We are a young company supplying industrial and municipal fire brigades. They need a tracked firefighting robot with a water cannon, remote-controlled, that drags its own hose to fires where crews can't go.

1. We expect to sell 25 a year. The first machines must reach crews this season, and their reports will bring changes. This is premium equipment: reliability counts for more than price.
2. It throws 3,000 L/min at 7 bar at the nozzle. It must neither slide nor tip on wet concrete (friction 0.5). All that carries water bears 16 bar.
3. The cannon aims by remote through a full circle and from level to 80° up, at 20°/s or more, and changes from jet to fog. If power fails, it can be aimed by hand.
4. It takes the brigades' DN65 Guillemin hose. The cannon lifts off at an EN 1092 DN80 PN16 flange (eight M16 bolts on a 160 mm circle), and its outlet has a male 2.5 inch NH thread, 7.5 threads per inch, for their own nozzles.
5. With the nozzle pointing ahead it passes an 800 mm doorway and is at most 1,650 mm long over the hose connection. It weighs no more than 220 kg without hose.
6. It drives at 3.5 km/h on the level, climbs a 35° ramp and a 150 mm kerb, and bears a 200 kg load at one point on top.
7. It works for two hours with no supply but water, and is ready again within minutes, without tools.
8. Control and picture reach 250 m.
9. It works outdoors from -20 to 60 °C and withstands water jets (IP65).
10. A stop on the machine and one on the remote each cut all drives. A dead machine can be towed out.

# The design

**What the jet does to a 200 kg machine**

3,000 L/min is 50 kg/s. At 7 bar it leaves at 37.4 m/s, so the recoil is 50 × 37.4 = 1,870 N. By the volumes of its pieces the machine comes to 216 kg. For grip and tipping I count on only 200 kg, or 1,962 N, to be safe. On wet concrete it holds 0.5 × 1,962 = 981 N, so a full level jet pushes it away. Raising the nozzle turns part of the recoil into ground pressure. At 40° the push is 1,870 × cos 40° = 1,430 N and the grip is 0.5 × (1,962 + 1,870 × sin 40°) = 1,580 N.

Holding a level jet by weight alone would take 1,870 / 0.5 = 3,740 N, or 381 kg, and outriggers stop tipping, not sliding. Until the buyer answers, an aiming rule stands in: the nozzle waits at 40° or more for the water, and comes down only as the measured pressure allows. At 1,500 L/min and 4.6 bar the recoil is 25 × 30.3 = 760 N, which level aim can hold. Full flow at level aim and 220 kg exclude each other, so I ask the buyer: is less water at low aim acceptable, or may the machine weigh at least 381 kg, with stronger drives? The 35° ramp would then ask 3,740 × sin 35° / 2 × 0.0917 m = 98 N m of each sprocket, which is rated at 76.

**The main choices**

| Choice | Taken | Set aside | Why |
|---|---|---|---|
| Nozzle against pan axis | Pipe loops out and back, so the jet's line crosses the pan axis | One elbow, nozzle beside the axis | The pan drive peaks at 100 N m, which allows 100 / 1,870 = 53 mm of offset. The swivel housing alone is 76 mm deep |
| Tilt axis height | 540 mm, ahead of the loop and below its top | 663 mm, at the loop's top | 1,870 × 0.123 = 230 N m more tipping moment |
| Traction motors | Above the belts, driving by chain | In line, inboard of the sprockets | Reducer, motor and brake are 130 mm long. The gap from hull to bearing housing is 50 mm, and 90 mm even at 800 mm width |
| Hull | Folded, welded sheet | Cast tub | A 637 mm pattern would need rework at each change that crews ask for |

**Tracks and their drives**

A stock rubber belt, 130 mm wide with 37 links of 72 mm, runs over an eight-tooth sprocket, an idler and six road wheels a side. There are no springs. Each track unit is built on a milled beam and bolts to the hull and its rear arms with six M10 screws through spacers.

| Per sprocket | Needed | Available |
|---|---|---|
| 35° ramp, at 220 kg | 2,158 × sin 35° / 2 × 0.0917 m = 57 N m | 76 N m rated, 190 N m peak |
| Holding there | 57 N m | 8 N m brake × 25.8 = 207 N m |
| Speed | 3.5 km/h | 3,000 / 25.8 = 116 rpm, or 4.0 km/h |

The 25.8:1 comes from a 16:1 planetary reducer and an 08B chain, 13 to 21 teeth. At peak torque the chain pulls 190 / 0.0426 = 4,460 N. It acts 62 mm inboard of the inner bearing, so the 30 mm shaft sees 277 N m, or 105 MPa in bending, which reverses at every turn. I take 42CrMo4 for it: doubled for the keyways' notches that is 210 MPa, against some 500 in reversed bending if quenched and tempered. A 6206 bearing in a fork plate on each side carries the sprocket, and dowels through beam and plates line them up.

**Water through two turning joints**

The bore is 65 mm throughout, up to the nozzle. The thinnest wall, in the steel pipe and under the swivels' seal grooves, is 2.5 mm: 1.6 × 65 / (2 × 2.5) = 21 MPa at 16 bar.

Each swivel turns on two rows of 36 balls, 8 mm across, between pointed-arch races. At 16 bar the water pushes the halves apart with π/4 × 74² × 1.6 = 6,880 N, or 135 N a ball at 45° contact. The balls are polyamide-imide, because steel ones would dent aluminium races. A slit PTFE ring beside the seal shares the recoil's moment.

A 58-tooth bronze wheel and a single-start worm turn each axis. The worm's 4.3° lead locks itself, so a stop holds the aim without a brake. Even if the balls slid at 0.1 instead of rolling, the water's 3,010 N at 7 bar would ask for 3,010 / sin 45° × 0.0465 × 0.1 = 20 N m; the drive is rated at 60. The recoil and its moment on the swivels come on top, so full flow is to be tested. The gearmotor's 214 rpm gives 22°/s. A handwheel drives the other end of each worm.

A fixed lug can't allow a full turn. The pan stop is therefore a loose ring: the cannon turns 160° over the ring's lug and the ring 21° on a pin, 181° each way in all.

**How 25 a year are made**

The only form tooling is three casting patterns with their core boxes, one small rubber mould and simple cutting dies for the foam gaskets.

| Pieces | Material | Process | What it asks of the shape |
|---|---|---|---|
| Hull, deck, hood, motor boxes, cross-bar | 5052 | Laser, fold; most welded; powder coat | Inside radii no smaller than the sheet's thickness |
| Monitor plate, rear wall, arms, fork plates | 6061-T6 | Laser, then bore or drill | Flat outlines |
| Track beams, drive cases | 6061-T6 | Mill | Round pocket corners |
| Wheels, bearing housings, monitor base, nozzle barrel | 6061-T6 | Turn, anodise | Related seats of housings and base in one set-up |
| Pan body, return bend, outlet elbow | A356 | Sand cast, machine | One core each, draft |
| Feed pipe and flange | Stainless 316 | Saw, turn, weld | Bought elbow |
| Sprockets | 450 HB wear steel | Laser, drill | Flat; separate hub |
| Worms; worm wheels | 420 stainless; phosphor bronze | Turn, harden, grind; hob | Throated wheel |
| Belt guides; chain shoes | HDPE; acetal | Mill | Prismatic |
| Handwheels, tooth ring | PA12 | Nylon powder printing | – |
| Nozzle bumper | EPDM | Mould | Draft in the slot |

Belts, motors, reducers, chains, bearings, ball valve, hose coupling, battery, motor drivers, radio, lamps and camera are bought.

**Power, cables and the stop chain**

A 48 V, 50 Ah pack feeds both motor drivers through an 80 A fuse, isolator and contactor. A converter makes 24 V for the rest. The stop button and the radio receiver each break both sides of the coils of the contactor and of the relay that feeds the aiming motors. Either one stops every drive, and the traction brakes close.

Three cables run from the cross-bar to a tab on the flange, then in a loop round the neck to the turret. Motor cables leave through angled plugs that keep them off the belts.

**Building and servicing**

The hull is welded and coated, then takes electrics, monitor plate, feed pipe, rear wall, arms and cross-bar. Track units are built complete on the bench and bolted on. The deck follows, then the swivels: seals and wheel first, housing over them, balls through plugged holes, then worm and motor. Nozzle, lamps, battery, door and cross-bar lid finish the machine.

The battery slides out through a front door with two toggle latches. A sprocket comes off from outside once belt, outer housing and fork plate are off. A new chain needs the whole track unit off the hull; I accept that for a narrow machine.

**Verdicts**

| Target | Verdict |
|---|---|
| 3,000 L/min at 7 bar | To be tested, and only on a short line: at 15 m/s a DN65 hose loses about 0.3 bar a metre, so 16 bar at the pump reach (16 - 7) / 0.3 = 30 m, less the machine's own losses. The buyer must say whether a second or wider line may feed it |
| No sliding at full flow | Missed below about 36°; holds above |
| No tipping | Missed for a full jet near level; to the side it tips below about 17°, where the recoil's 1,870 × (0.540 × cos 17° - 0.490 × sin 17°) = 698 N m come up to the weight's 1,962 × 0.360 = 706 N m |
| 16 bar | Walls met, 21 MPa where even untreated A356 yields at about 80; swivels to be tested |
| Full circle, level to 80° | Met, 362° and level to 90°. The level nozzle passes over motor boxes, lamps and antennas, with the least room over the lamps: 540 - 53 - 473 = 14 mm. On a monitor base 35 mm shorter it would meet lamps and motor boxes |
| 20°/s; aim by hand | 22°/s by the gearing, to be tested at full flow; by handwheel 360 / 58 = 6.2° a turn, but the effort, with the gearmotor dragged along, must still be measured |
| Jet to fog | Sleeve travels 30 mm; the spray at both ends is to be tested |
| Hose, flange and nozzle thread | Met: DN65 Guillemin, eight M16 on 160 mm, NH thread 77.9 × 3.387 mm |
| 800 mm doorway | Met, 720 mm |
| 1,650 mm long | Met without the reducing valve, 1,458 mm; with it still to be worked out |
| 220 kg | Not shown: 216 kg by volumes leaves 4 kg for cables, oil and coating, which must be added up; with the reducing valve still to be worked out, and what goes over 220 kg in all must come off other pieces |
| 3.5 km/h | Met, 4.0 km/h |
| Dragging its hose | On level wet concrete grip allows 0.5 × 2,158 = 1,079 N; what length of filled hose that moves is to be tested |
| 35° ramp | Torque met, with 76 × 2 / 0.0917 m - 2,158 N × sin 35° = 420 N left at 220 kg for the drag of hose and rope and the belts' friction; whether that is enough, and the grip, 0.7 before any drag, are to be tested |
| 150 mm kerb | To be tested; its edge meets the belt 44 mm below the sprocket's axis |
| 200 kg on top | Met for the monitor plate: 1,960 × 306 / 4 over a 77 × 20 mm section, 29 MPa against a yield of about 240. Hull and track mounts to be tested; deck and hood aren't meant to carry it |
| Two hours | 2,400 Wh / 900 W = 2.7 h; the mean draw is an estimate, to be tested |
| Ready again without tools | Met without tools: two hand latches and a charged spare battery that plugs in; changing its 26 kg within minutes is to be timed |
| 250 m | To be tested. The antennas are only 98 and 100 mm tall, to pass under the level nozzle. Against 300 mm ones I estimate a loss of 5 dB, near the ground a quarter of the range, and motor boxes and monitor shade them ahead; the remote must make up for it |
| -20 to 60 °C, IP65 | To be tested |
| Two stops | Met on the machine; the remote itself is still to be chosen |
| Towing | Met once someone can reach the machine: two M12 eyes, brakes released by a key from outside. Where no one can, a steel rope hitched to the eyes before the run must drag it out on locked tracks, with 0.5 × 2,158 = 1,079 N on level wet concrete, but at 220 kg and a grip of 0.7 with 2,158 × (sin 35° + 0.7 × cos 35°) = 2,480 N up a 35° ramp. The rope comes in the box, as long as the brigade's hose line and with two legs for the eyes. It is 5 mm thick with a steel core and breaks at about 16 kN, six times that pull. No machine goes into a fire without it; eyes and rope are to be tested for that |
| First machines this season | To be tested; the buyer's answer, the reducing valve, castings and other bought parts set the date |
| Price | Not costed |

Other weak spots remain. The handwheels bypass the aiming rule. They also bypass the controller's limit at level: wound about 2° lower, the nozzle meets the lamps. A brigade's own nozzle thicker than 2 × (540 - 473) = 134 mm meets them even at level, so for it the controller's limit must be set higher. An adjustable stop must be added to the tilt joint to prevent both. The only valve is worked by hand, so the pump operator must keep to 7 bar at the nozzle and must not raise pressure while a stopped machine's nozzle is low; 16 bar is a strength, not a working point. A pressure-reducing valve must join the feed line: it gives the nozzle 7 bar only while the controller reads 40° or more, and otherwise, or without power, 4.6 bar, or 3 bar with a brigade's own fixed nozzle, whose recoil is then 1,870 × 3 / 7 = 801 N. Whether it fits the 192 mm still free and what is left of the 4 kg has to be worked out. The door's latches stand up to 6 mm ahead of the tracks and meet a wall first, so they and the door's top edge, 3 mm ahead, must move back behind the belts' front.

The model that follows still lacks the reducing valve, the tilt stop, the tow rope and the change to door and latches. These and the buyer's answer hold up its release for building.

design.py (build123d, millimetres) builds the pieces and their assembly, and ends with product, the parts list, where each made piece names the folder of its shop programs. Its other words: bodies: what moves as one, the first standing still; joins: how the copies of a body hold; joints: a tree, each at 0 in the pose drawn; stops: copies that meet at the end of a range; couples: gears, screws, belts and cables; followers: pushed along until they touch; rolls: how it runs on the floor; springs: their two ends; cables: drawn only; order: each copy with the way it comes from, and how far; show: about six seconds of the product at work; along: threaded on before the wire is fixed; pushed: stays until it is moved on; carries: the load of its use; yearly: how many are made in a year; spec: the ratings, loads, sizes and flows of such a product; drives: what moves each axis; tools: tool points with their payload; harnesses: wires and cables with their ends, holds and runs, cut to length. Part 1 of 5:

FILE: design.py
"""Tracked firefighting robot with a motorised DN65 water monitor. x to the right, y forward, z up."""
from functools import cache
from math import acos, atan, atan2, cos, degrees, hypot, pi, radians, sin, tan

from build123d import *


# ---------------------------------------------------------------- standard sizes
PITCH = {3: 0.5, 4: 0.7, 5: 0.8, 6: 1, 8: 1.25, 10: 1.5, 12: 1.75, 16: 2}
CLEAR = {3: 3.4, 4: 4.5, 5: 5.5, 6: 6.6, 8: 9, 10: 11, 16: 18}
CAP_HEAD = {3: (5.5, 2.5), 4: (7, 3), 5: (8.5, 4), 6: (10, 5), 8: (13, 6), 10: (16, 8)}  # head, key
BUTTON_HEAD = {4: (7.6, 2.2, 2.5), 5: (9.5, 2.75, 3), 6: (10.5, 3.3, 4), 8: (14, 4.4, 5), 10: (17.5, 5.5, 6)}  # head, height, key
GLAND_D, GLAND_OUT, GLAND_IN = 16, 25, 8  # M16 x 1.5
SMALL_PLUG, LARGE_PLUG = (15, 19), (19, 23)  # sealed push-pull plugs: diameter, and the hole for the grommet round each
PLUG_NOSE, PLUG_L, PLUG_KNEE, PLUG_TAIL = 8, 34, 30, 18  # inside the socket; a straight plug outside it; the two legs of an angled one
GASKET_T, GASKET_GAP = 2.5, 2  # flat rubber, free and squeezed
FOAM_T, SPACER_D = 3, {4: 7, 5: 8, 6: 10}  # under covers: closed-cell foam, squeezed by a third onto a spacer at each screw
THICK_T, THICK_GAP = 6, 4  # foam on rims that are welded and not machined, free and squeezed
EDGE = 0.3  # cut edges that a hand meets are broken by so much
SIDES = (-1, 1)  # left, right

# ---------------------------------------------------------------- running gear
TRACK_X, TRACK_W = 295, 130
TRACK_LINKS, BAND_T, CORD_T, TREAD_H, LUG_H = 37, 16, 9, 14, 14  # 130 x 72 x 37
SPROCKET_Y, SPROCKET_Z, SPROCKET_R, SPROCKET_TEETH, SPROCKET_T = 502, 194, 82.7, 8, 20
IDLER_Y, IDLER_Z, IDLER_R, IDLER_W = -468, 155, 117, 50
WHEEL_Z, WHEEL_R, WHEEL_W, WHEEL_PITCH = 72, 42, 96, 150
WHEEL_YS = [-290 + WHEEL_PITCH * k for k in range(6)]
BEAM_W, BEAM_BACK, BEAM_FRONT, BEAM_LOW, BEAM_TOP = 60, -320, 380, 125, 245
BEAM_IN, BEAM_OUT = TRACK_X - BEAM_W / 2, TRACK_X + BEAM_W / 2
BEAM_POCKETS, BEAM_POCKET_DEPTH = ((-148, -72), (-28, 248)), 52
CHANNEL_T, CHANNEL_R, CHANNEL_IN = 6, 9, 106
CHANNEL_YS = (-200, -50, 365)
AXLE_GAP = 0.5  # each end of a wheel axle stops short of the channel, so that its screw clamps spacer and inner ring
GUIDE_YS, GUIDE_H, GUIDE_W, GUIDE_SEAT = (-265, -50, 310), 24, 22, 8
FORK_T, FORK_BORE, FORK_NOSE = 15, 72, 56
FORK_ZS = (154, 178, 202, 226)
FRONT_FORK_HOLES = [(y, z) for y in (325, 350) for z in FORK_ZS]
FORK_DOWELS = ((368, 166), (368, 234))  # through beam and both plates: they line up the sprocket's bearings
REAR_FORK_HOLES = [(y, z) for y in (-295, -235) for z in FORK_ZS]
MOUNT_YS, MOUNT_ZS, MOUNT_SINK, MOUNT_PILOT, NUT_PLATE_T = (270, -50, -170), (160, 204), 15, 18, 15
MOUNT_HOLES = [(y, z) for y in MOUNT_YS for z in MOUNT_ZS]
FRONT_MOUNTS, REAR_MOUNTS = MOUNT_HOLES[:2], MOUNT_HOLES[2:]  # bolted from outside into the hull, and from between the arms into the beam
SLIDE_T, SLIDE_FRONT, SLOT_H = 12, 35, 30
JACK_Y, JACK_T, JACK_L, JACK_SPAN = -395, 16, 20, 18
HOUSING_PCD, BEARING_SEAT, SLIDING_SEAT = 90, 61.97, 62.03  # 6206 bearing: 62 N7 in the inner housing, 62 G7 in the outer one
CLIP_GROOVE_D, CLIP_GROOVE_W, CLIP_MARGIN = 65, 2.15, 4.5  # DIN 472 62 x 2: the groove, and the land beyond it
CLIP_T, CLIP_BACK, CLIP_TAPER, CLIP_LUG, CLIP_HOLE, CLIP_GAP = 2, 5.5, 2.5, 7.3, 2.5, 14  # the circlip as it sits in its groove
HUB_NOSE = 4  # the hub's chamfer clears the circlip's lugs
HUB_IN, HUB_L, HUB_PCD, HUB_PILOT, HUB_FLANGE_T = 262, 56, 90, 64, 13  # the sprocket slides off over the outer bearing
SHAFT_D, SHAFT_IN, SHAFT_OUT = 30, 189, 346
SHAFT_BALL_D, SHAFT_BALL_PCD = 9.5, 46  # 6206 bearing
SHAFT_KEYS, SHAFT_KEY_L = (213.5, 290), 45  # middles and length of the 8 x 7 keys

# ---------------------------------------------------------------- track drives; u runs from the sprocket up to the motor
CASE_ANGLE, CASE_IN, CASE_OUT, CASE_FLOOR = 45, 178, 228, 210
CASE_FACE, CASE_BORE = 220, 62  # below the motor box the case is thinner, to clear the track by 10
MOTOR_U, CASE_NOSE, BOX_HALF, BOX_R, BOX_CORNER = 259.7, 66, 72, 58, 12
SHOE_U, SHOE_L, SHOE_BACK, SHOE_SEAT, SHOE_SCREW_L, SHOE_ROOM = 130, 40, 15.3, 22, 50, 55  # chain shoes, measured in from the case's edge; each goes 22 further
POINT_D, POINT_NECK, POINT_HEAD, POINT_L = 8, 7.2, 4.5, 9  # thrust point of a DIN 6332 M10 set screw
SHOE_MOUTH, SHOE_LIP, SHOE_CHAMBER, SHOE_DEPTH = 7.6, 2, POINT_D + 0.1, SHOE_SEAT - SHOE_BACK  # its undercut seat in the shoe
BOX_T, BOX_L = 4, 120
BOX_POSTS = [(u, s * v) for u, v in ((45, 57), (-7, 60)) for s in SIDES]
BOX_PLUG_U, BOX_PLUG_V, BOX_PLUGS = 28, 59, ((274, LARGE_PLUG), (310, SMALL_PLUG))  # motor power, motor signals
LID_HOLES = [(-60.5, 0), *((u, s * v) for u, v in ((0, 60.5), (85, 59), (150, 62.5), (232, 54), (305, 36)) for s in SIDES)]
LID_T, LID_GAP, LID_GASKET_T = 3, 1, 1.5
BOX_IN = CASE_OUT + THICK_GAP
PLUG_TURN, PLUG_FLAT = 30, 64  # a flat each side of the case's nose: the upper plug gives the oil level, the lower one drains
SIGHT_U, SIGHT_D, SIGHT_L, CASE_PLUG_AT = 65, 24, 14, 18  # through a plug in the flank the oil is filled, and the chain is seen and pushed to try its slack
CASE_RING_D, CASE_RING_T, BONDED_T, SHOE_SEAL_T = 68.6, 1.9, 1, 2  # O-ring recess, and the sealing washers of case screws and shoe screws
LAMP_ARM_HOLES, LAMP_ARM_T = ((175, 62.5), (150, 62.5)), 10  # blind, in the wall beside the chain room
LAMP_Y, LAMP_Z, LAMP_PIVOT_Z = 450, 451, 412
CHAIN_X, CHAIN_PITCH, CHAIN_LINKS, CHAIN_TOOTH_W, ROLLER_D = 188, 12.7, 58, 7.2, 8.5  # ISO 08B-1
SMALL_TEETH, LARGE_TEETH, REDUCER_RATIO = 13, 21, 16
REDUCER_X, REDUCER_L, REDUCER_PCD, MOTOR_D, MOTOR_L, MOTOR_PCD = 220, 56, 70, 104, 54, 94  # flat units, as for wheel drives
RELEASE_KEY = 12  # across flats; it passes the M16 hole in the motor box

# ---------------------------------------------------------------- hull
HULL_X, HULL_T, HULL_R, HULL_LOW, HULL_TOP, HULL_BACK, HULL_FRONT = 170, 5, 8, 75, 340, -27, 610
WALL_T, RIM_T, PLATE_T, PLATE_X, PLATE_FRONT, PLATE_SINK_D = 12, 10, 20, 186, 200, 15
RIM_TOP = HULL_TOP + RIM_T
PLATE_TOP = RIM_TOP + PLATE_T
SHELF_Z = 225  # top of the roof over the battery
PLATE_HOLES = [(s * x, y) for s in SIDES for x, y in ((153, 5), (153, 95), (153, 185), (50, 187))]
DECK_HOLES = [(s * 153, y) for s in SIDES for y in (218, 344, 470, 596)]
DECK_Z, DECK_T, DECK_BACK = RIM_TOP + GASKET_GAP, 3, 202
HOOD_X, HOOD_TOP, HOOD_R, HOOD_BACK, HOOD_FRONT = 95, 430, 5, 207, 556  # the camera ends behind the tracks and the hull's front
HOOD_GLAND_Z, GAUGE_GLAND_Y = 384, 290
CAMERA_Z, CAMERA_PLATE_T, CAMERA_PLATE_LIP, CAMERA_PLATE_LIFT = 394, 8, 7, 4  # the plate stands proud of the hood, and clear of the weld on the deck
CAMERA_HOLES = [(s * 78, z) for s in SIDES for z in (372, 412)]
CORNER_T, CORNER_HOLES = 8, [*((x, 360) for x in (116, 142, 159, 176)), *((x, z) for x in (136, 154) for z in (196, 222, 300))]
ARM_T, WALL_ZS = 12, (140, 250, 322)
TIE_Y, TIE_Z, TIE_W, TIE_H, TIE_SPAN = -345, 147, 30, 55, 14
TOW_X = 50  # an eye each side of the feed pipe
WALL_GAP = 1  # round the rear wall, for coat, weld shrinkage and sealant; shims fill it at the screws
CHIN_Y, CHIN_LEAN = 515, 30  # the front leans back to the floor, so that the tracks meet a step first
DOOR_H, DOOR_T, HOOK_X = 184, 8, 120  # heights on the door run up the chin
DOOR_FACE = THICK_GAP + DOOR_T
OPENING_X, OPENING_LOW, OPENING_TOP = 148, 10, 162
LATCH_AT, LATCH_HOLES, KEEPER_XS = 172, (-24, -40), (146, 160)
HULL_GLANDS = ((140, 322), (100, 322))  # motor power, motor signals
BATTERY_Y, BATTERY_Z, BATTERY_SIZE = 275, 100, (290, 490, 118)
BATTERY_FRONT = BATTERY_Y + BATTERY_SIZE[1] / 2
PAD_ZS, PAD_W, PAD_SQUEEZE = (104, 128), 140, 2  # the rubber on the door that holds the battery in its dock
DOCK_X, DOCK_Z, DOCK_SIZE, DOCK_PINS, DOCK_SCREWS = -90, 155, (70, 40, 44), (-26, -9, 9, 26), 50
SHELF_TIES = ((-151, 170), (-151, 425))  # of the battery's leads
RAIL_X, RAIL_YS = 110, (50, 265, 480)

# ---------------------------------------------------------------- cross-bar
BAR_X, BAR_Y, BAR_W, BAR_LOW, BAR_H, BAR_T, BAR_R, BAR_LIP, BAR_CAP_T = 340, -262, 236, 313, 50, 4, 5, 24, 12
BAR_BACK, BAR_FRONT = BAR_Y - BAR_W / 2, BAR_Y + BAR_W / 2
BAR_LID_Z = BAR_LOW + BAR_H + LID_GAP
BAR_TOP, BAR_FLOOR = BAR_LID_Z + BAR_T, BAR_LOW + BAR_T
BAR_PLUG_L, BAR_CAP_SCREW_X = 15, BAR_X - 8  # each cap reaches so far into the tray, and is screwed to floor and lid
BAR_LIP_HOLES, BAR_END_HOLES = [(73 * k, BAR_Y + s * 101.5) for k in range(-4, 5) for s in SIDES], [(s * BAR_CAP_SCREW_X, BAR_Y + k * 55) for s in SIDES for k in SIDES]
BAR_LID_HOLES = BAR_LIP_HOLES + BAR_END_HOLES
BAR_ARM_YS = (-180, -320)
BAR_CAP_HOLES = [(s * BAR_CAP_SCREW_X, BAR_Y + v) for s in SIDES for v in (-70, 70)]
BAR_GLAND_XS, BAR_GLAND_Z = (-90, -55, -10, 35), 336  # trunk, nozzle, tilt, pan
STOP_Y, ANTENNA_X, ANTENNA_Y, WHIP_LEAN = -318, 265, -280, 7
HANGER_HOLES = ((0, 348), (-24, 330), (24, 330))

# ---------------------------------------------------------------- electrics: middle, size and screw spacing of each unit
DRIVER_X, DRIVER_Y, DRIVER_SIZE, DRIVER_FEET = 108, 335, (66, 130, 40), (78, 110)
CONVERTER_AT, CONVERTER_SIZE, CONVERTER_FEET = (0, 165), (74, 74, 32), (86, 0)
CONTACTOR_AT, CONTACTOR_SIZE, CONTACTOR_FEET = (20, 480), (56, 44, 58), (68, 0)
FUSE_AT, SMALL_FUSE_AT, FUSE_SIZE, FUSE_FEET = (-10, 548), (88, 442), (70, 26, 22), (82, 0)
BUS_AT, BUS_SIZE, BUS_FEET = (-85, 480), (70, 22, 18), (82, 0)
RADIO_X, RADIO_Y, RADIO_SIZE, RADIO_FEET = 250, -205, (90, 56, 26), (102, 0)
PANEL_X, PANEL_Y, PANEL_Z, PANEL_SCREWS = 90, 578, 297, 62  # isolator on the right, charging socket on the left
WELL_SIZE, WELL_R, WELL_WALL, WELL_FLOOR = (96, 64), 12, 4, 6  # each is sunk in a well behind the front wall
HULL_VENT, BAR_VENT = (70, 305), (110, -205)
SLED_T, SLED_HOLES = 6, [(s * 43, 240) for s in SIDES]
MAIN_BOARD_AT, MAIN_BOARD_SIZE = (0, 325), (100, 130)
MONITOR_BOARD_AT, MONITOR_BOARD_SIZE = (-27, -256), (170, 84)
BOARD_T, BOARD_INSET, STANDOFF_H = 1.6, 5, 6

# ---------------------------------------------------------------- waterway
BORE, PIPE_D, PIPE_Z, PIPE_BEND, PIPE_BACK, SPIGOT_L = 65, 70, 265, 80, -505, 55
G_THREAD, G_PITCH, G_LENGTH = 75.2, 2.309, 24  # G2 1/2
NH_THREAD, NH_PITCH = 77.9, 3.387  # 2.5 inch NH, 7.5 threads an inch
FLANGE_D, FLANGE_PCD, FLANGE_T, FLANGE_Z = 200, 160, 20, 400  # EN 1092 DN80 PN16
FOOT_PCD, FOOT_ANGLES, GROMMET_D, RISER_SLOT = 172, (0, 90, 180, 225, 315), 82, 76
GAUGE_R, GAUGE_TURN, GAUGE_H, GAUGE_L, TAPPING_D = 99, 45, 16, 35, 7  # the pressure transmitter sits on a flat of the flange's rim; its tapping runs straight into the bore
VALVE_Y, VALVE_HALF, COUPLING_L, HOSE_TAIL = -626, 90, 110, 110

# ---------------------------------------------------------------- monitor
PAN_Y, PAN, ELEVATION = 75, 8, 68
PAN_MOUTH, LOOP_Z, LOOP_X, CAST_D = 535, 663, 110, 75
TILT_Y, TILT_Z, TILT_MOUTH, WORM_SLOPE = 130, 540, 48, 9  # so high that the level nozzle clears the lamps by 14
RISER_BEND, RETURN_BEND, RETURN_X, OUTLET_BEND = 55, 48, 166, 45
LOOP_SPAN, LOOP_SLOPE = hypot(TILT_Y, LOOP_Z - TILT_Z), degrees(atan2(LOOP_Z - TILT_Z, TILT_Y))
LOOP_FLANGE_D, LOOP_PCD, LOOP_FLANGE_T = 102, 88, 9
EYE, EYE_SEAT_D = (52, -56, 122), 20  # the milled seat of the lifting eye
RIB_AT, RIB_L, RIB_T, RIB_LEAN = (43, -53, 91), 70, 6, 8
BRACKET_X, BRACKET_S, TIE_S, TAB_TIE = 57, 42, -30, (-38, -43)
BRACKET_HOLES = [(s * 5, BRACKET_S) for s in SIDES]
LOOP_SEAL_D, LOOP_SEAL_T = 76, 2.3  # O-ring recess
LOOP_DOWELS = (0, 135)  # degrees round the flange; they take the jet's torque
SWIVEL_D, RACE_D, RACES, BALL_D, BALLS, PLUG_R = 110, 93, (12, 26), 8, 36, 61  # races
ARCH_R, ARCH_PLAY = 4.2, 0.02  # each race is a pointed arch that the balls touch at 45 degrees
WEEP_S, WEEP_TURN, WEEP_D = 34, 35, 3  # drain under the tilt swivel, so many degrees on from the ball plugs
RACE_WEEP_S, BOSS_WEEP_X = 6.6, -30  # the upright pan swivel drains below its lower race and out of the bottom of the worm's bore
GUTTER_S, GUTTER_L, GUTTER_W, GUTTER_T = 23, 28, 6, 1  # leads water down across the lands of the base, clear of the balls' paths
RING_LOW, RING_TOP, LUG_TOP, LUG_W, LUG_R, LUG_WAY = -7, -0.5, 3.2, 14, 49, 3.5  # pan stop ring
STOP_PIN_D, STOP_PIN_L, STOP_PIN_R, STOP_PIN_S = 6, 12, 49.8, -3.5
PAN_LIMIT, LOST_MOTION = 181, 21  # each way; the ring's play on its pin makes up the full turn
SEAT_D, SEAL_D, WHEEL_S, WHEEL_FACE, WIPER_S, SEAL_S, LIP_DRAFT = 75, 74, 36, 14, 3.5, 63, 0.7
RACE_LAND, SEAL_LAND, SPIGOT_END, SOCKET_END = 92.4, 73.5, 68, 69  # the lands stay clear of their bores under full recoil
WEAR_S, WEAR_W, WEAR_D, WEAR_GAP = 53.5, 5.5, 70.9, 3  # ISO 10766 guide ring beside the seal: with the balls it takes the recoil's moment
MODULE, WORM_TEETH, WORM_D, BACKLASH, WHEEL_D, WRAP = 1.5, 58, 20, 0.15, 90.9, 10  # the flanks wrap the worm over WRAP of the face
WORM_S, WORM_OFFSET, WORM_LEAD = WHEEL_S + WHEEL_FACE / 2, (MODULE * WORM_TEETH + WORM_D) / 2, pi * MODULE
HELIX = degrees(atan(MODULE / WORM_D))
BOSS_HALF, BOSS_W, BOSS_SCREWS, WORM_BORE = 47, 40, 28, 25.99  # 7000 B angular-contact bearing, 26 M7
WORM_SHOULDER, HAND_PIN, EXTENSION = 36, -66, 156
SHIM_T, COUPLING_AT, WORM_KEY_AT, WORM_KEY_L, WORM_END, COUPLING_SCREW_AT = 0.5, 54, 61, 12, 69, 77
TUBE_AT, TUBE_L, TUBE_D, GEARMOTOR_AT, GEARMOTOR_PCD, TUBE_SCREW_AT, TUBE_PLUG_AT = 83, 179, 66, 100, 35, 89, 122
MOTOR_PLATE_T, BELL_END, TUBE_SEAL_AT = 15, 94, 97

# ---------------------------------------------------------------- nozzle, measured from the tilt axis
OUTLET_AT, OUTLET_END, BARREL_D, BARREL_END = 110, 135, 76, 345
SPIDER_AT, SPIDER_L, SPRING_L, BAFFLE_LIFT, BARREL_SEAL_AT = 275, 20, 115, 11.5, 318  # the lift passes 3,000 L/min at 7 bar
SLEEVE_AT, SLEEVE_END, BUMPER_AT, BUMPER_L, POST_AT, POST_SHANK = 245, 372, 328, 48, 350, 12.55
SLEEVE_BORE, SLEEVE_LEAD, LEAD_ANGLE, LEAD_R = BARREL_D + 0.2, 3.5, 15, 1  # ISO 3601-2 lead-in for the O-ring, at each end of the bore
SLEEVE_MOUTH = SLEEVE_BORE + 2 * SLEEVE_LEAD * tan(radians(LEAD_ANGLE))
COLLAR_AT, COLLAR_T, ACTUATOR_L, ROD_Y = 206, 16, 92, -64
COLLAR_HOLES, COLLAR_SCREW_Y = [(s * 16, -59) for s in SIDES], 51
SLEEVE_RANGE, NOZZLE_CLOCK = (-20, 10), -35  # wide fog to straight jet

UP, DOWN, AHEAD, ASTERN = (0, 0, 1), (0, 0, -1), (0, 1, 0), (0, -1, 0)
ON = (Align.CENTER, Align.CENTER, Align.MIN)
UNDER = (Align.CENTER, Align.CENTER, Align.MAX)
FLIP = Rot(180, 0, 0)


# ================================================================ features
def spot(x, y, z, way=UP, side=None):
    """A place whose z points along way."""
    return Location(Plane((x, y, z), x_dir=side, z_dir=way))


def polar(r, angle):
    return r * cos(radians(angle)), r * sin(radians(angle))


def ring_of(pcd, count, start=0):
    return [polar(pcd / 2, start + 360 * k / count) for k in range(count)]


def corners(w, h, middle=(0, 0)):
    return sorted({(middle[0] + a * w / 2, middle[1] + b * h / 2) for a in SIDES for b in SIDES})


def on_face(points, z, way=UP):
    return [spot(x, y, z, way) for x, y in points]


def drill(places, d, depth):
    with Locations(*places):
        Cylinder(d / 2, depth, align=UNDER, mode=Mode.SUBTRACT)


def tap(places, d, depth):
    """A blind thread, with its core hole three pitches deeper."""
    drill(places, d, depth)
    drill(places, round(d - PITCH[d], 1), depth + 3 * PITCH[d])


def holes(points, d):
    with Locations(*points):
        Circle(d / 2, mode=Mode.SUBTRACT)


def outline(points):
    """A sketch through (x, y), or (x, y, radius) where the corner is rounded."""
    if sum(a[0] * b[1] - b[0] * a[1] for a, b in zip(points, [*points[1:], points[0]])) < 0:
        points = points[::-1]
    with BuildSketch(mode=Mode.PRIVATE) as shape:
        Polygon(*[p[:2] for p in points], align=None)
        for x, y, r in (p for p in points if len(p) == 3):
            fillet(shape.vertices().sort_by_distance((x, y, 0))[0], r)
    return shape.sketch


def panel(x0, x1, y0, y1, r=0, mode=Mode.ADD):
    with Locations(((x0 + x1) / 2, (y0 + y1) / 2)):
        if r:
            RectangleRounded(x1 - x0, y1 - y0, r, mode=mode)
        else:
            Rectangle(x1 - x0, y1 - y0, mode=mode)


def turned(points, mode=Mode.ADD):
    """Revolves a profile of (diameter, z) or (diameter, z, radius) about z."""
    revolve(Plane.XZ * outline([(p[0] / 2, *p[1:]) for p in points]), Axis.Z, mode=mode)


def rod(d, z0, z1, at=(0, 0), mode=Mode.ADD):
    with Locations((*at, z0)):
        Cylinder(d / 2, z1 - z0, align=ON, mode=mode)


def block(x0, x1, y0, y1, z0, z1, r=0, mode=Mode.ADD):
    with BuildSketch(Plane.XY.offset(z0), mode=Mode.PRIVATE) as plan:
        panel(x0, x1, y0, y1, r)
    extrude(plan.sketch, z1 - z0, mode=mode)


def hexagon(flats, z0, z1, mode=Mode.ADD):
    with BuildSketch(Plane.XY.offset(z0), mode=Mode.PRIVATE) as plan:
        RegularPolygon(flats / 2, 6, major_radius=False)
    extrude(plan.sketch, z1 - z0, mode=mode)


def u_section(half, back, tips, t, r):
    """A folded U: its outer back at one height, the tips of its legs at another."""
    inner = back + (t if tips > back else -t)
    return outline([(-half, tips), (-half, back, r + t), (half, back, r + t), (half, tips), (half - t, tips), (half - t, inner, r), (t - half, inner, r), (t - half, tips)])


def socket(place, size):
    """The mouth of a push-pull socket."""
    drill([place], size[0] - 3, PLUG_NOSE)


def pipe(points, bend, d, mode=Mode.ADD):
    """A round section swept through points, with bends of one radius."""
    with BuildLine(mode=Mode.PRIVATE) as way:
        FilletPolyline(*points, radius=bend)
    with BuildSketch(Plane(points[0], z_dir=Vector(points[1]) - Vector(points[0])), mode=Mode.PRIVATE) as section:
        Circle(d / 2)
    sweep(section.sketch, way.wire(), mode=mode)


# ================================================================ running gear
BELT_WHEELS = [(SPROCKET_Y, SPROCKET_Z, SPROCKET_R), (IDLER_Y, IDLER_Z, IDLER_R), (WHEEL_YS[0], WHEEL_Z, WHEEL_R), (WHEEL_YS[-1], WHEEL_Z, WHEEL_R)]


def belt_stretches(lift):
    """For each wheel that turns the belt: its centre, the radius lifted off it, and the angles at which the belt meets and leaves it."""
    leave = []
    for a, b in zip(BELT_WHEELS, [*BELT_WHEELS[1:], BELT_WHEELS[0]]):
        leave.append(degrees(atan2(b[1] - a[1], b[0] - a[0]) - acos((a[2] - b[2]) / hypot(b[0] - a[0], b[1] - a[1]))) % 360)
    return [(Vector(y, z), r + lift, meet, off) for (y, z, r), meet, off in zip(BELT_WHEELS, [leave[-1] - 360, *leave], leave)]


def belt_face(lift):
    wheels = belt_stretches(lift)
    with BuildSketch(mode=Mode.PRIVATE) as face:
        with BuildLine():
            for (c, r, meet, off), (c2, r2, _, _) in zip(wheels, [*wheels[1:], wheels[0]]):
                CenterArc(c, r, meet, off - meet)
                Line(c + polar(r, off), c2 + polar(r2, off))
        make_face()
    return face.sketch


def belt_places(phase):
    """One place a link on the cord line, counted from the front of the sprocket: z outward, y across."""
    wheels, stretches = belt_stretches(CORD_T), []
    for (c, r, meet, off), (c2, r2, _, _) in zip(wheels, [*wheels[1:], wheels[0]]):
        stretches.append((c, r, meet, r * radians(off - meet), (c2 + polar(r2 - r, off) - c).length))
    total, places = sum(arc + line for *_, arc, line in stretches), []
    for k in range(TRACK_LINKS):
        run = ((k + phase) * total / TRACK_LINKS - wheels[0][1] * radians(wheels[0][2])) % total
        for c, r, meet, arc, line in stretches:
            if 0 <= run < arc + line:
                angle = meet + degrees(min(run, arc) / r)
                places.append(spot(*(c + polar(r, angle) + polar(max(run - arc, 0), angle + 90)), (*polar(1, angle), 0), (*polar(1, angle + 90), 0)))
            run -= arc + line
    return places


def make_track():
    edge = TRACK_W / 2
    with BuildPart() as track:
        extrude(belt_face(BAND_T), edge, both=True)
        for s in SIDES:  # two rows of stepped tread blocks, half a link apart
            tread = outline([(x, s * y) for x, y in ((-13, 2), (21, 2), (24, 28), (14, 38), (14, edge + 1), (-28, edge + 1), (-28, 34), (-17, 24))])
            extrude([face for p in belt_places(0.5 + 0.25 * s) for face in (p * tread).faces()], BAND_T + TREAD_H - CORD_T + 1)
        extrude(belt_face(BAND_T + TREAD_H), edge, both=True, mode=Mode.INTERSECT)
        extrude(belt_face(0), edge, both=True, mode=Mode.SUBTRACT)
        lug = Plane.XZ * outline([(-16, -4), (-7, -CORD_T - LUG_H), (7, -CORD_T - LUG_H), (16, -4)])
        extrude([face for p in belt_places(0.5) for y in (-13, 25) for face in (p * Pos(0, y, 0) * lug).faces()], 12)
        with Locations(*belt_places(0)):  # windows for the sprocket's teeth
            Box(30, SPROCKET_T + 2, 2 * CORD_T + 6, mode=Mode.SUBTRACT)
    return track.part


def make_right_track_beam():
    half = BEAM_W / 2
    with BuildPart() as beam:
        block(BEAM_BACK, BEAM_FRONT, BEAM_LOW, BEAM_TOP, -half, half)
        for back, front in BEAM_POCKETS:
            block(back, front, BEAM_LOW + 8, BEAM_TOP - 8, -half, BEAM_POCKET_DEPTH - half, 12, Mode.SUBTRACT)
        block(-130, 200, BEAM_LOW + 25, BEAM_TOP - 20, half - 2, half, 12, Mode.SUBTRACT)  # sunk panel
        for s in SIDES:
            tap(on_face(FRONT_FORK_HOLES + REAR_FORK_HOLES, s * half, (0, 0, s)), 8, 18)
        drill(on_face(FORK_DOWELS, half), 7.98, BEAM_W)
        tap(on_face(REAR_MOUNTS, -half, DOWN), 10, 28)
        drill(on_face(FRONT_MOUNTS, half), CLEAR[10], BEAM_W)
        drill(on_face(FRONT_MOUNTS, half), 18, MOUNT_SINK)
        drill(on_face(MOUNT_HOLES, -half, DOWN), MOUNT_PILOT, 4.5)
        tap([spot(y, BEAM_LOW, 0, ASTERN) for y in CHANNEL_YS], 10, 22)
        tap([spot(y, BEAM_TOP, 0, AHEAD) for y in GUIDE_YS], 6, 13)
    return beam.part


def make_left_track_beam():
    with BuildPart() as beam:
        add(make_right_track_beam())
        mirror(about=Plane.XY, mode=Mode.REPLACE)
    return beam.part


def make_wheel_channel():
    half, ear, knee = CHANNEL_IN / 2 + CHANNEL_T, 22, BEAM_LOW - CHANNEL_T - CHANNEL_R - 4
    back, front = WHEEL_YS[0], WHEEL_YS[-1]
    with BuildPart() as channel:
        extrude(Plane.ZY * u_section(half, BEAM_LOW, WHEEL_Z - ear, CHANNEL_T, CHANNEL_R), front + 2 * ear, both=True)
        side = [(back - 24, WHEEL_Z - ear, 18), (front + 24, WHEEL_Z - ear, 18), (front + 24, WHEEL_Z + ear, 18), (front - 55, knee), (front - 55, BEAM_LOW), (back - 10, BEAM_LOW), (back - 10, knee), (back - 24, WHEEL_Z + 15, 18)]
        extrude(outline(side), half, both=True, mode=Mode.INTERSECT)
        drill([spot(y, WHEEL_Z, half) for y in WHEEL_YS], CLEAR[10], 2 * half)
        drill([spot(y, BEAM_LOW, 0, AHEAD) for y in CHANNEL_YS], CLEAR[10], CHANNEL_T)
    return channel.part


def wheel_bore(width):
    """Seats for two sealed 6204 bearings, 47 N7."""
    end = [(48.4, width / 2), (46.98, width / 2 - 1), (46.98, width / 2 - 14), (40, width / 2 - 14)]
    return [*end, *((d, -z) for d, z in end[::-1])]


def make_road_wheel():
    half, d, waist = WHEEL_W / 2, 2 * WHEEL_R, 2 * (WHEEL_R - LUG_H - 2)
    with BuildPart() as wheel:
        turned([(d - 4, -half), (d, 2 - half), (d, -27), (waist, -27), (waist, 27), (d, 27), (d, half - 2), (d - 4, half), *wheel_bore(WHEEL_W)])
    return wheel.part


def axle(length, width):
    half, shoulder = length / 2, width / 2 - 14
    with BuildPart() as part:
        turned([(0, -half), (19, -half), (20, 1 - half), (20, -shoulder), (26, -shoulder), (26, shoulder), (20, shoulder), (20, half - 1), (19, half), (0, half)])
        tap([spot(0, 0, s * half, (0, 0, s)) for s in SIDES], 10, 19)
    return part.part


def make_wheel_axle():
    return axle(CHANNEL_IN - 2 * AXLE_GAP, WHEEL_W)


def make_idler_axle():
    return axle(BEAM_W + 26, IDLER_W)


IDLER_WINDOW, IDLER_WINDOWS = 44, ring_of(146, 6)


def make_idler():
    half, d = IDLER_W / 2, 2 * IDLER_R
    with BuildPart() as idler:
        turned([(70, -half), (80, -12), (d - 6, -12), (d, -9), (d, 9), (d - 6, 12), (80, 12), (70, half), *wheel_bore(IDLER_W)])
        drill(on_face(IDLER_WINDOWS, 12), IDLER_WINDOW, 24)
    return idler.part


def make_bearing_spacer():  # holds an inner ring on its shoulder and shields the seal
    with BuildPart() as spacer:
        turned([(20.2, 0), (27, 0), (27, 2), (44, 2), (44, 5), (20.2, 5)])
    return spacer.part


def make_front_fork_plate():
    with BuildPart() as plate:
        with BuildSketch():
            add(outline([(300, BEAM_LOW + 8, 8), (SPROCKET_Y, SPROCKET_Z - FORK_NOSE), (SPROCKET_Y, SPROCKET_Z + FORK_NOSE), (300, BEAM_TOP, 8)]))
            with Locations((SPROCKET_Y, SPROCKET_Z)):
                Circle(FORK_NOSE)
                holes([(0, 0)], FORK_BORE)
                holes(ring_of(HOUSING_PCD, 4), 8)
            holes(FRONT_FORK_HOLES, CLEAR[8])
            holes(FORK_DOWELS, 8.02)
        extrude(amount=FORK_T)
    return plate.part


def make_rear_fork_plate():
    with BuildPart() as plate:
        with BuildSketch():
            add(outline([(-215, BEAM_LOW + 8, 8), (-215, BEAM_TOP, 8), (-330, BEAM_TOP, 30), (IDLER_Y - 66, IDLER_Z + 36, 30), (IDLER_Y - 66, IDLER_Z - 40, 30), (-375, IDLER_Z - 40, 20), (-335, BEAM_LOW + 8, 20)]))
            panel(IDLER_Y - 38, IDLER_Y + 46, IDLER_Z - SLOT_H / 2, IDLER_Z + SLOT_H / 2, 5, Mode.SUBTRACT)
            holes(REAR_FORK_HOLES, CLEAR[8])
            holes([(JACK_Y, IDLER_Z + s * JACK_SPAN) for s in SIDES], 6)
        extrude(amount=FORK_T)
    return plate.part


def make_slide_block():
    with BuildPart() as slide:
        extrude(outline([(SLIDE_FRONT, -28, 4), (SLIDE_FRONT, 28, 4), (-45, 28, 26), (-45, -28, 26)]), SLIDE_T)
        block(-22, 22, 0.3 - SLOT_H / 2, SLOT_H / 2 - 0.3, 1 - FORK_T, 0, 6)
        drill([spot(0, 0, 1 - FORK_T, DOWN)], 20.2, FORK_T - 1)
        drill([spot(0, 0, SLIDE_T)], CLEAR[10], SLIDE_T)
    return slide.part


def make_jack_lug():
    with BuildPart() as lug:
        block(-JACK_L / 2, JACK_L / 2, -28, 28, 0, JACK_T, 3)
        screws = on_face([(0, s * JACK_SPAN) for s in SIDES], JACK_T)
        drill(screws, CLEAR[6], JACK_T)
        drill(screws, 11, 6)
        drill([spot(JACK_L / 2, 0, JACK_T / 2, (1, 0, 0))], 8, JACK_L)
    return lug.part


def make_belt_guide():
    with BuildPart() as guide:
        extrude(outline([(BEAM_BACK + 10, 0), (BEAM_FRONT - 10, 0), (BEAM_FRONT - 10, GUIDE_H, 20), (BEAM_BACK + 10, GUIDE_H, 20)]), GUIDE_W / 2, both=True)
        screws = [spot(y, GUIDE_H, 0, AHEAD) for y in GUIDE_YS]
        drill(screws, 12, GUIDE_H)
        drill(screws, 17, GUIDE_H - GUIDE_SEAT)
    return guide.part


def make_guide_sleeve():  # takes the screw's preload and lets the guide grow
    with BuildPart() as sleeve:
        turned([(CLEAR[6], 0), (9.4, 0), (10, 0.3), (10, GUIDE_SEAT), (15, GUIDE_SEAT), (15, GUIDE_SEAT + 2), (CLEAR[6], GUIDE_SEAT + 2)])
    return sleeve.part


def make_track_spacer():
    length = BEAM_IN - HULL_X - ARM_T
    with BuildPart() as spacer:
        turned([(11, -4), (MOUNT_PILOT - 1, -4), (MOUNT_PILOT - 0.1, -3.5), (MOUNT_PILOT - 0.1, 0), (33, 0), (34, 0.5), (34, length - 0.5), (33, length), (11, length)])
    return spacer.part


def make_sprocket():
    r = SPROCKET_R
    with BuildPart() as sprocket:
        with BuildSketch() as plan:
            Circle(r)
            tooth = outline([(r - 4, -14), (r + 16, -6, 4), (r + 16, 6, 4), (r - 4, 14)])
            with PolarLocations(0, SPROCKET_TEETH):
                add(tooth)
            fillet([v for v in plan.vertices() if abs(hypot(v.X, v.Y) - r) < 0.01], 2)
            holes([(0, 0)], HUB_PILOT + 0.4)
            holes(ring_of(HUB_PCD, 4), CLEAR[10])
        extrude(amount=SPROCKET_T)
    return sprocket.part


def keyway(width, reach, length):
    block(0, reach, -width / 2, width / 2, 0, length, mode=Mode.SUBTRACT)


def make_sprocket_hub():
    seat = TRACK_X - SPROCKET_T / 2 - HUB_IN
    back, front = seat - HUB_FLANGE_T, seat + SPROCKET_T
    with BuildPart() as hub:
        turned([(31, 0), (42, 0), (50, HUB_NOSE), (50, back), (110, back), (112, back + 1), (112, seat), (HUB_PILOT, seat), (HUB_PILOT, front), (50, front + 4), (50, HUB_L - 1), (48, HUB_L),
                (31, HUB_L), (SHAFT_D + 0.03, HUB_L - 0.5), (SHAFT_D + 0.03, 0.5)])
        keyway(8, 18.3, HUB_L)
        drill(on_face(ring_of(HUB_PCD, 4, CASE_ANGLE), seat), 10, HUB_FLANGE_T)
    return hub.part


def make_sprocket_shaft():
    collar, end = HUB_IN + HUB_L - SHAFT_IN, SHAFT_OUT - SHAFT_IN
    with BuildPart() as shaft:
        turned([(0, 0), (29, 0), (SHAFT_D, 1), (SHAFT_D, collar), (38, collar), (38, end - 16), (SHAFT_D + 0.01, end - 16), (SHAFT_D + 0.01, end - 1), (29, end), (0, end)])
        tap([spot(0, 0, 0, DOWN)], 10, 19)
        for middle in SHAFT_KEYS:
            with BuildSketch(Plane((11, 0, middle - SHAFT_IN), UP, (1, 0, 0))):
                SlotOverall(SHAFT_KEY_L, 8)
            extrude(amount=5, mode=Mode.SUBTRACT)
    return shaft.part


def make_shaft_sleeve():  # the lip seal runs on it
    with BuildPart() as sleeve:
        turned([(30.1, 0), (37, 0), (38, 0.5), (38, 8.5), (37, 10), (30.1, 10)])
    return sleeve.part


def make_inner_bearing_housing():
    t, groove = BEAM_IN - FORK_T - CASE_FACE, HUB_IN - CASE_FACE
    end = groove + CLIP_GROOVE_W + CLIP_MARGIN
    with BuildPart() as housing:
        turned([(53, -5), (CASE_BORE - 1, -5), (CASE_BORE - 0.05, -4.5), (CASE_BORE - 0.05, 0), (108, 0), (108, t), (FORK_BORE - 0.05, t), (FORK_BORE - 0.05, end - 0.5), (71, end), (63, end), (BEARING_SEAT, end - 1),
                (BEARING_SEAT, t - 4), (53, t - 4), (52, t - 4.5), (46, t - 4.5), (46, t - 6), (52, t - 6), (52, -4)])
        rod(CLIP_GROOVE_D, groove, groove + CLIP_GROOVE_W, mode=Mode.SUBTRACT)
        drill(on_face(ring_of(HOUSING_PCD, 4), t), CLEAR[8], t)
    return housing.part


def make_bearing_circlip():  # DIN 472 62 x 2: with the housing's shoulder it locates the sprocket shaft both ways
    r = CLIP_GROOVE_D / 2
    x = (CLIP_GAP + CLIP_LUG) / 2
    lugs = [polar(r - CLIP_LUG / 2, degrees(acos(s * x / (r - CLIP_LUG / 2)))) for s in SIDES]
    with BuildPart() as clip:
        with BuildSketch():
            Circle(r + CLIP_LUG)
            holes([(0, CLIP_TAPER / 2)], CLIP_GROOVE_D - 2 * CLIP_BACK + CLIP_TAPER)
            panel(-x, x, 0, 2 * r, mode=Mode.SUBTRACT)
            with Locations(*[(u, v + CLIP_LUG / 2) for u, v in lugs]):
                SlotCenterToCenter(CLIP_LUG, CLIP_LUG, rotation=90)
            Circle(r, mode=Mode.INTERSECT)
            holes(lugs, CLIP_HOLE)
        extrude(amount=CLIP_T)
    return clip.part


def make_outer_bearing_housing():  # it slides off its bearing, so that fork plate and sprocket come off from outside
    with BuildPart() as housing:
        turned([(63, -11), (71, -11), (FORK_BORE - 0.05, -10.5), (FORK_BORE - 0.05, 0), (108, 0), (108, 7), (106, 8), (72, 8), (66, 14), (0, 14), (0, 9), (50, 9), (50, 7), (SLIDING_SEAT, 7), (SLIDING_SEAT, -10)])
        drill(on_face(ring_of(HOUSING_PCD, 4), 8), CLEAR[8], 8)
    return housing.part


# ================================================================ track drives
def case_outline():
    top = MOTOR_U + BOX_R
    with BuildSketch(mode=Mode.PRIVATE) as plan:
        add(outline([(0, -CASE_NOSE), (MOTOR_U - 10, -BOX_HALF), (top, -BOX_HALF, BOX_CORNER), (top, BOX_HALF, BOX_CORNER), (MOTOR_U - 10, BOX_HALF), (0, CASE_NOSE)]))
        Circle(CASE_NOSE)
        with PolarLocations(PLUG_FLAT + 5, 2, 180 - PLUG_TURN, 4 * PLUG_TURN):
            Rectangle(10, 40, mode=Mode.SUBTRACT)
    return plan.sketch


def chain_room():
    with BuildSketch(mode=Mode.PRIVATE) as room:
        add(outline([(-53, -55, 52), (MOTOR_U + 43, -42, 42), (MOTOR_U + 43, 42, 42), (-53, 55, 52)]))
        panel(SHOE_U - 32, SHOE_U + 58, -SHOE_ROOM, SHOE_ROOM, 11)
    return room.sketch


CASE_FLARE, CHAIN_ROOM_L = (BOX_HALF - CASE_NOSE) / (MOTOR_U - 10), CASE_FLOOR - CASE_IN
SHOES, SIGHT_PLUGS = ([spot(u, s * (CASE_NOSE + u * CASE_FLARE), z, (-CASE_FLARE, s, 0), UP) for s in SIDES] for u, z in ((SHOE_U, (CHAIN_ROOM_L - LID_GAP) / 2), (SIGHT_U, CASE_PLUG_AT)))
OIL_PLUGS = [spot(*polar(-PLUG_FLAT, s * PLUG_TURN), CASE_PLUG_AT, (*polar(-1, s * PLUG_TURN), 0), UP) for s in SIDES]


def make_drive_case():
    t, face = CASE_OUT - CASE_IN, CASE_FACE - CASE_IN
    with BuildPart() as case:
        extrude(case_outline(), t)
        keel, flare = MOTOR_U - BOX_R - 2, BOX_HALF
        extrude(Plane.XY.offset(face) * outline([(-2 * CASE_NOSE, -BOX_KEEL - flare), (keel + flare, -BOX_KEEL - flare), (keel, -BOX_KEEL, BOX_CORNER), (keel, BOX_KEEL, BOX_CORNER), (keel + flare, BOX_KEEL + flare), (-2 * CASE_NOSE, BOX_KEEL + flare)]), t, mode=Mode.SUBTRACT)
        extrude(chain_room(), CHAIN_ROOM_L, mode=Mode.SUBTRACT)
        drill(SHOES, 10, 18)
        drill(OIL_PLUGS, GLAND_D, 18)
        drill(SIGHT_PLUGS, SIGHT_D, 20)
        drill([spot(0, 0, t)], CASE_BORE, t)
        drill([spot(0, 0, face)], CASE_RING_D, CASE_RING_T)
        drill(on_face(ring_of(HOUSING_PCD, 4, CASE_ANGLE), t), CLEAR[8], t)
        with Locations((MOTOR_U, 0)):
            drill([spot(0, 0, t)], 50, t)
            drill([spot(0, 0, t)], 91, CASE_OUT - REDUCER_X)
            drill(on_face(ring_of(REDUCER_PCD, 4, 45), t), CLEAR[6], t)
            tap(on_face(BOX_POSTS, t), 6, 13)
        tap(on_face([(u, s * v) for u, v in LAMP_ARM_HOLES for s in SIDES], face), 6, 13)
        tap(on_face(LID_HOLES, 0, DOWN), 5, 10)
    return case.part


def make_chain_shoe():  # it snaps over the screw's thrust point, which turns freely in it; lid and floor guide it
    half = SHOE_L / 2
    with BuildPart() as shoe:
        extrude(Plane.YZ * outline([(-half, 0), (-half, -9, 2), (0, -15.5, 40), (half, -9, 2), (half, 0)]), CHAIN_ROOM_L / 2, both=True)
        drill([Location()], SHOE_MOUTH, SHOE_DEPTH)
        rod(SHOE_CHAMBER, -SHOE_DEPTH, -SHOE_LIP, mode=Mode.SUBTRACT)
    return shoe.part


def make_case_lid():
    with BuildPart() as lid:
        extrude(case_outline(), LID_T)
        drill(on_face(LID_HOLES, LID_T), CLEAR[5], LID_T)
    return lid.part


def make_case_gasket():
    with BuildPart() as gasket:
        extrude(case_outline(), LID_GASKET_T)
        extrude(chain_room(), LID_GASKET_T, mode=Mode.SUBTRACT)
        drill(on_face(LID_HOLES, LID_GASKET_T), SPACER_D[5], LID_GASKET_T)
    return gasket.part


def chain_radius(teeth):
    return CHAIN_PITCH / 2 / sin(pi / teeth)


def chain_wheel_blank(teeth, bore, hub, length):
    tip = round(2 * chain_radius(teeth) + 6)
    with BuildPart() as blank:
        turned([(bore + 1, 0), (tip - 8, 0), (tip, 1), (tip, CHAIN_TOOTH_W - 1), (tip - 8, CHAIN_TOOTH_W), (hub, CHAIN_TOOTH_W), (hub, length - 1), (hub - 2, length), (bore + 1, length), (bore + 0.03, length - 0.5), (bore + 0.03, 0.5)])
    return blank.part


def chain_wheel(teeth, bore, hub, length, key, reach):
    with BuildPart() as wheel:
        add(chain_wheel_blank(teeth, bore, hub, length))
        seat = ROLLER_D / 2 + 0.1
        gap = outline([(-2 * seat, 0, seat), (5, -(5 + 2 * seat) * tan(pi / 6)), (5, (5 + 2 * seat) * tan(pi / 6))])
        with BuildSketch():
            with PolarLocations(chain_radius(teeth), teeth):
                add(gap)
        extrude(amount=CHAIN_TOOTH_W, mode=Mode.SUBTRACT)
        keyway(key, reach, length)
    return wheel.part


LARGE_WHEEL = (LARGE_TEETH, SHAFT_D, 50, 48, 8, 18.3)  # teeth, bore, hub, length, key, keyway's reach from the axis
SMALL_WHEEL = (SMALL_TEETH, 25, 39, 27, 8, 15.8)


def make_large_chain_wheel():
    return chain_wheel(*LARGE_WHEEL)


def make_small_chain_wheel():
    return chain_wheel(*SMALL_WHEEL)


def make_chain():  # its link plates are drawn as two bands
    large = [Vector(polar(chain_radius(LARGE_TEETH), 180 - 360 * k / LARGE_TEETH)) for k in range(6)]
    small = [Vector(MOTOR_U, 0) + polar(chain_radius(SMALL_TEETH), 360 * k / SMALL_TEETH) for k in (3, 2, 1, 0)]
    free = CHAIN_LINKS // 2 - len(large) - len(small) + 2
    half = [*large, *(large[-1] + (small[0] - large[-1]) * (k / free) for k in range(1, free)), *small]
    rollers = [(p.X, p.Y) for p in half] + [(p.X, -p.Y) for p in half[-2:0:-1]]
    normals = [Vector(b[1] - a[1], a[0] - b[0]).normalized() for a, b in zip([rollers[-1], *rollers], [*rollers[1:], rollers[0]])]
    inner, outer = ([(x + n.X * h, y + n.Y * h) for (x, y), n in zip(rollers, normals)] for h in (5.8, -5.8))
    with BuildPart() as chain:
        with BuildSketch(Plane.XY.offset(-3.6), Plane.XY.offset(CHAIN_TOOTH_W + 0.3)):
            add(outline(outer))
            add(outline(inner), mode=Mode.SUBTRACT)
        extrude(amount=3.3)
        with Locations(*[(x, y, CHAIN_TOOTH_W / 2) for x, y in rollers]):
            Cylinder(ROLLER_D / 2, 10)
    return chain.part


def make_reducer():  # 20 of output bearings and two stages of 18; the first sun sits on the motor's shaft
    with BuildPart() as reducer:
        turned([(30.1, -4), (49.95, -4), (49.95, 0), (90, 0), (90, REDUCER_L - 12), (MOTOR_D, REDUCER_L - 12), (MOTOR_D, REDUCER_L), (70, REDUCER_L), (70, 16), (30.1, 16)])
        drill(on_face(ring_of(REDUCER_PCD, 4, 45), 0, DOWN), 6, 13)
        drill(on_face(ring_of(MOTOR_PCD, 4), REDUCER_L), 5, 12)
    return reducer.part


def make_reducer_carrier():  # output shaft with its key, DIN 6885 B 8 x 7 x 25
    with BuildPart() as carrier:
        turned([(0, -31), (24, -31), (25, -30.5), (25, -5), (35, -5), (35, -4.1), (30, -4.1), (30, 16.1), (68, 16.1), (68, REDUCER_L - 5), (21, REDUCER_L - 5), (21, REDUCER_L - 18), (0, REDUCER_L - 18)])
        block(8.5, 15.5, -4, 4, -30.5, -5.5)
        drill([spot(0, 0, -31, DOWN)], 6, 16)
    return carrier.part


def make_reducer_sun():
    with BuildPart() as sun:
        turned([(12, REDUCER_L - 17), (20, REDUCER_L - 17), (20, REDUCER_L - 4), (12, REDUCER_L - 4)])
    return sun.part


def make_traction_stator():  # its sockets face both ways, for left and right
    u0, u1 = BOX_PLUG_U - 10, BOX_PLUG_U + 10
    with BuildPart() as stator:
        turned([(0, -3), (69.95, -3), (69.95, 0), (MOTOR_D, 0), (MOTOR_D, MOTOR_L), (0, MOTOR_L)])
        block(u0, u1, -BOX_PLUG_V, BOX_PLUG_V, -14, 42)
        rod(MOTOR_D + 1, -14, -3, mode=Mode.SUBTRACT)
        turned([(69.95, -3), (MOTOR_D + 1, -3), (MOTOR_D + 1, 0), (69.95, 0)], Mode.SUBTRACT)
        for x, size in BOX_PLUGS:
            for s in SIDES:
                socket(spot(BOX_PLUG_U, s * BOX_PLUG_V, x - REDUCER_X - REDUCER_L, (0, s, 0)), size)
        turned([(0, -3), (15.06, -3), (15.06, 5), (71, 5), (71, MOTOR_L - 6), (15.06, MOTOR_L - 6), (15.06, MOTOR_L), (0, MOTOR_L)], Mode.SUBTRACT)
        drill(on_face(ring_of(MOTOR_PCD, 4), MOTOR_L), CLEAR[5], MOTOR_L)
    return stator.part

def make_traction_rotor():  # shaft, magnets and brake disc
    with BuildPart() as rotor:
        rod(12, -17, 0)
        rod(15, -4, MOTOR_L + 8)
        rod(22, 5.1, MOTOR_L - 6.1)
        rod(70, 10, MOTOR_L - 10)
        rod(64, MOTOR_L + 0.3, MOTOR_L + 6)
    return rotor.part


def make_traction_brake():
    """A key in the hollow screw in its middle draws the armature off the disc, for towing. An anvil goes through it to the shaft's end while the sun is pressed on"""
    with BuildPart() as brake:
        turned([(68, 0), (82, 0), (82, 20, 2), (24, 20), (24, 16), (0, 16), (0, 9), (20, 9), (20, 6.3), (68, 6.3)])
        hexagon(RELEASE_KEY, 9, 16, Mode.SUBTRACT)
    return brake.part


BOX_KNEE = BOX_HALF - BOX_R * 2 ** 0.5  # where the box's sides meet its facets
BOX_KEEL = BOX_R * tan(pi / 8)


def make_motor_box_top():
    with BuildPart() as top:
        extrude(Rot(0, 0, -90) * u_section(BOX_HALF, BOX_R, BOX_KNEE + BOX_T * tan(pi / 8), BOX_T, BOX_CORNER - BOX_T), BOX_L)
        drill([spot(BOX_PLUG_U, BOX_HALF, x - BOX_IN, AHEAD) for x, _ in BOX_PLUGS], LARGE_PLUG[1], BOX_T)
    return top.part


def make_motor_box_trough():
    lap, slant = BOX_T * tan(pi / 8), BOX_T * sin(pi / 4)
    tip = (BOX_KNEE + lap, BOX_HALF - BOX_T)
    half = [(-BOX_R, BOX_KEEL, BOX_CORNER), (tip[0] - slant, tip[1] + slant), tip, (BOX_T - BOX_R, BOX_KEEL - lap, BOX_CORNER - BOX_T)]
    with BuildPart() as trough:
        extrude(outline([*half, *((p[0], -p[1], *p[2:]) for p in half[::-1])]), BOX_L)
    return trough.part


def box_section():
    half = [(BOX_R, BOX_HALF, BOX_CORNER), (BOX_KNEE, BOX_HALF, BOX_T), (-BOX_R, BOX_KEEL, BOX_CORNER)]
    return outline([*half, *((u, -v, r) for u, v, r in half[::-1])])


def make_box_gasket():  # the posts set its squeeze
    with BuildPart() as gasket:
        with BuildSketch():
            add(box_section())
            holes([(0, 0)], 100)
            holes(BOX_POSTS, 12)
        extrude(amount=THICK_T)
    return gasket.part


def make_motor_box_end():
    with BuildPart() as end:
        extrude(box_section(), BOX_T)
        drill(on_face(BOX_POSTS, BOX_T), CLEAR[6], BOX_T)
        drill([spot(0, 0, BOX_T)], GLAND_D, BOX_T)  # to the brake's release
    return end.part


def make_box_post():
    with BuildPart() as post:
        hexagon(10, 0, BOX_L + THICK_GAP)
        tap([spot(0, 0, 0, DOWN), spot(0, 0, BOX_L + THICK_GAP)], 6, 14)
    return post.part


def case_point(u, v):
    """y and z of a point of the drive case; v is toward the front."""
    a, b = polar(u, 180 - CASE_ANGLE), polar(v, 90 - CASE_ANGLE)
    return SPROCKET_Y + a[0] + b[0], SPROCKET_Z + a[1] + b[1]
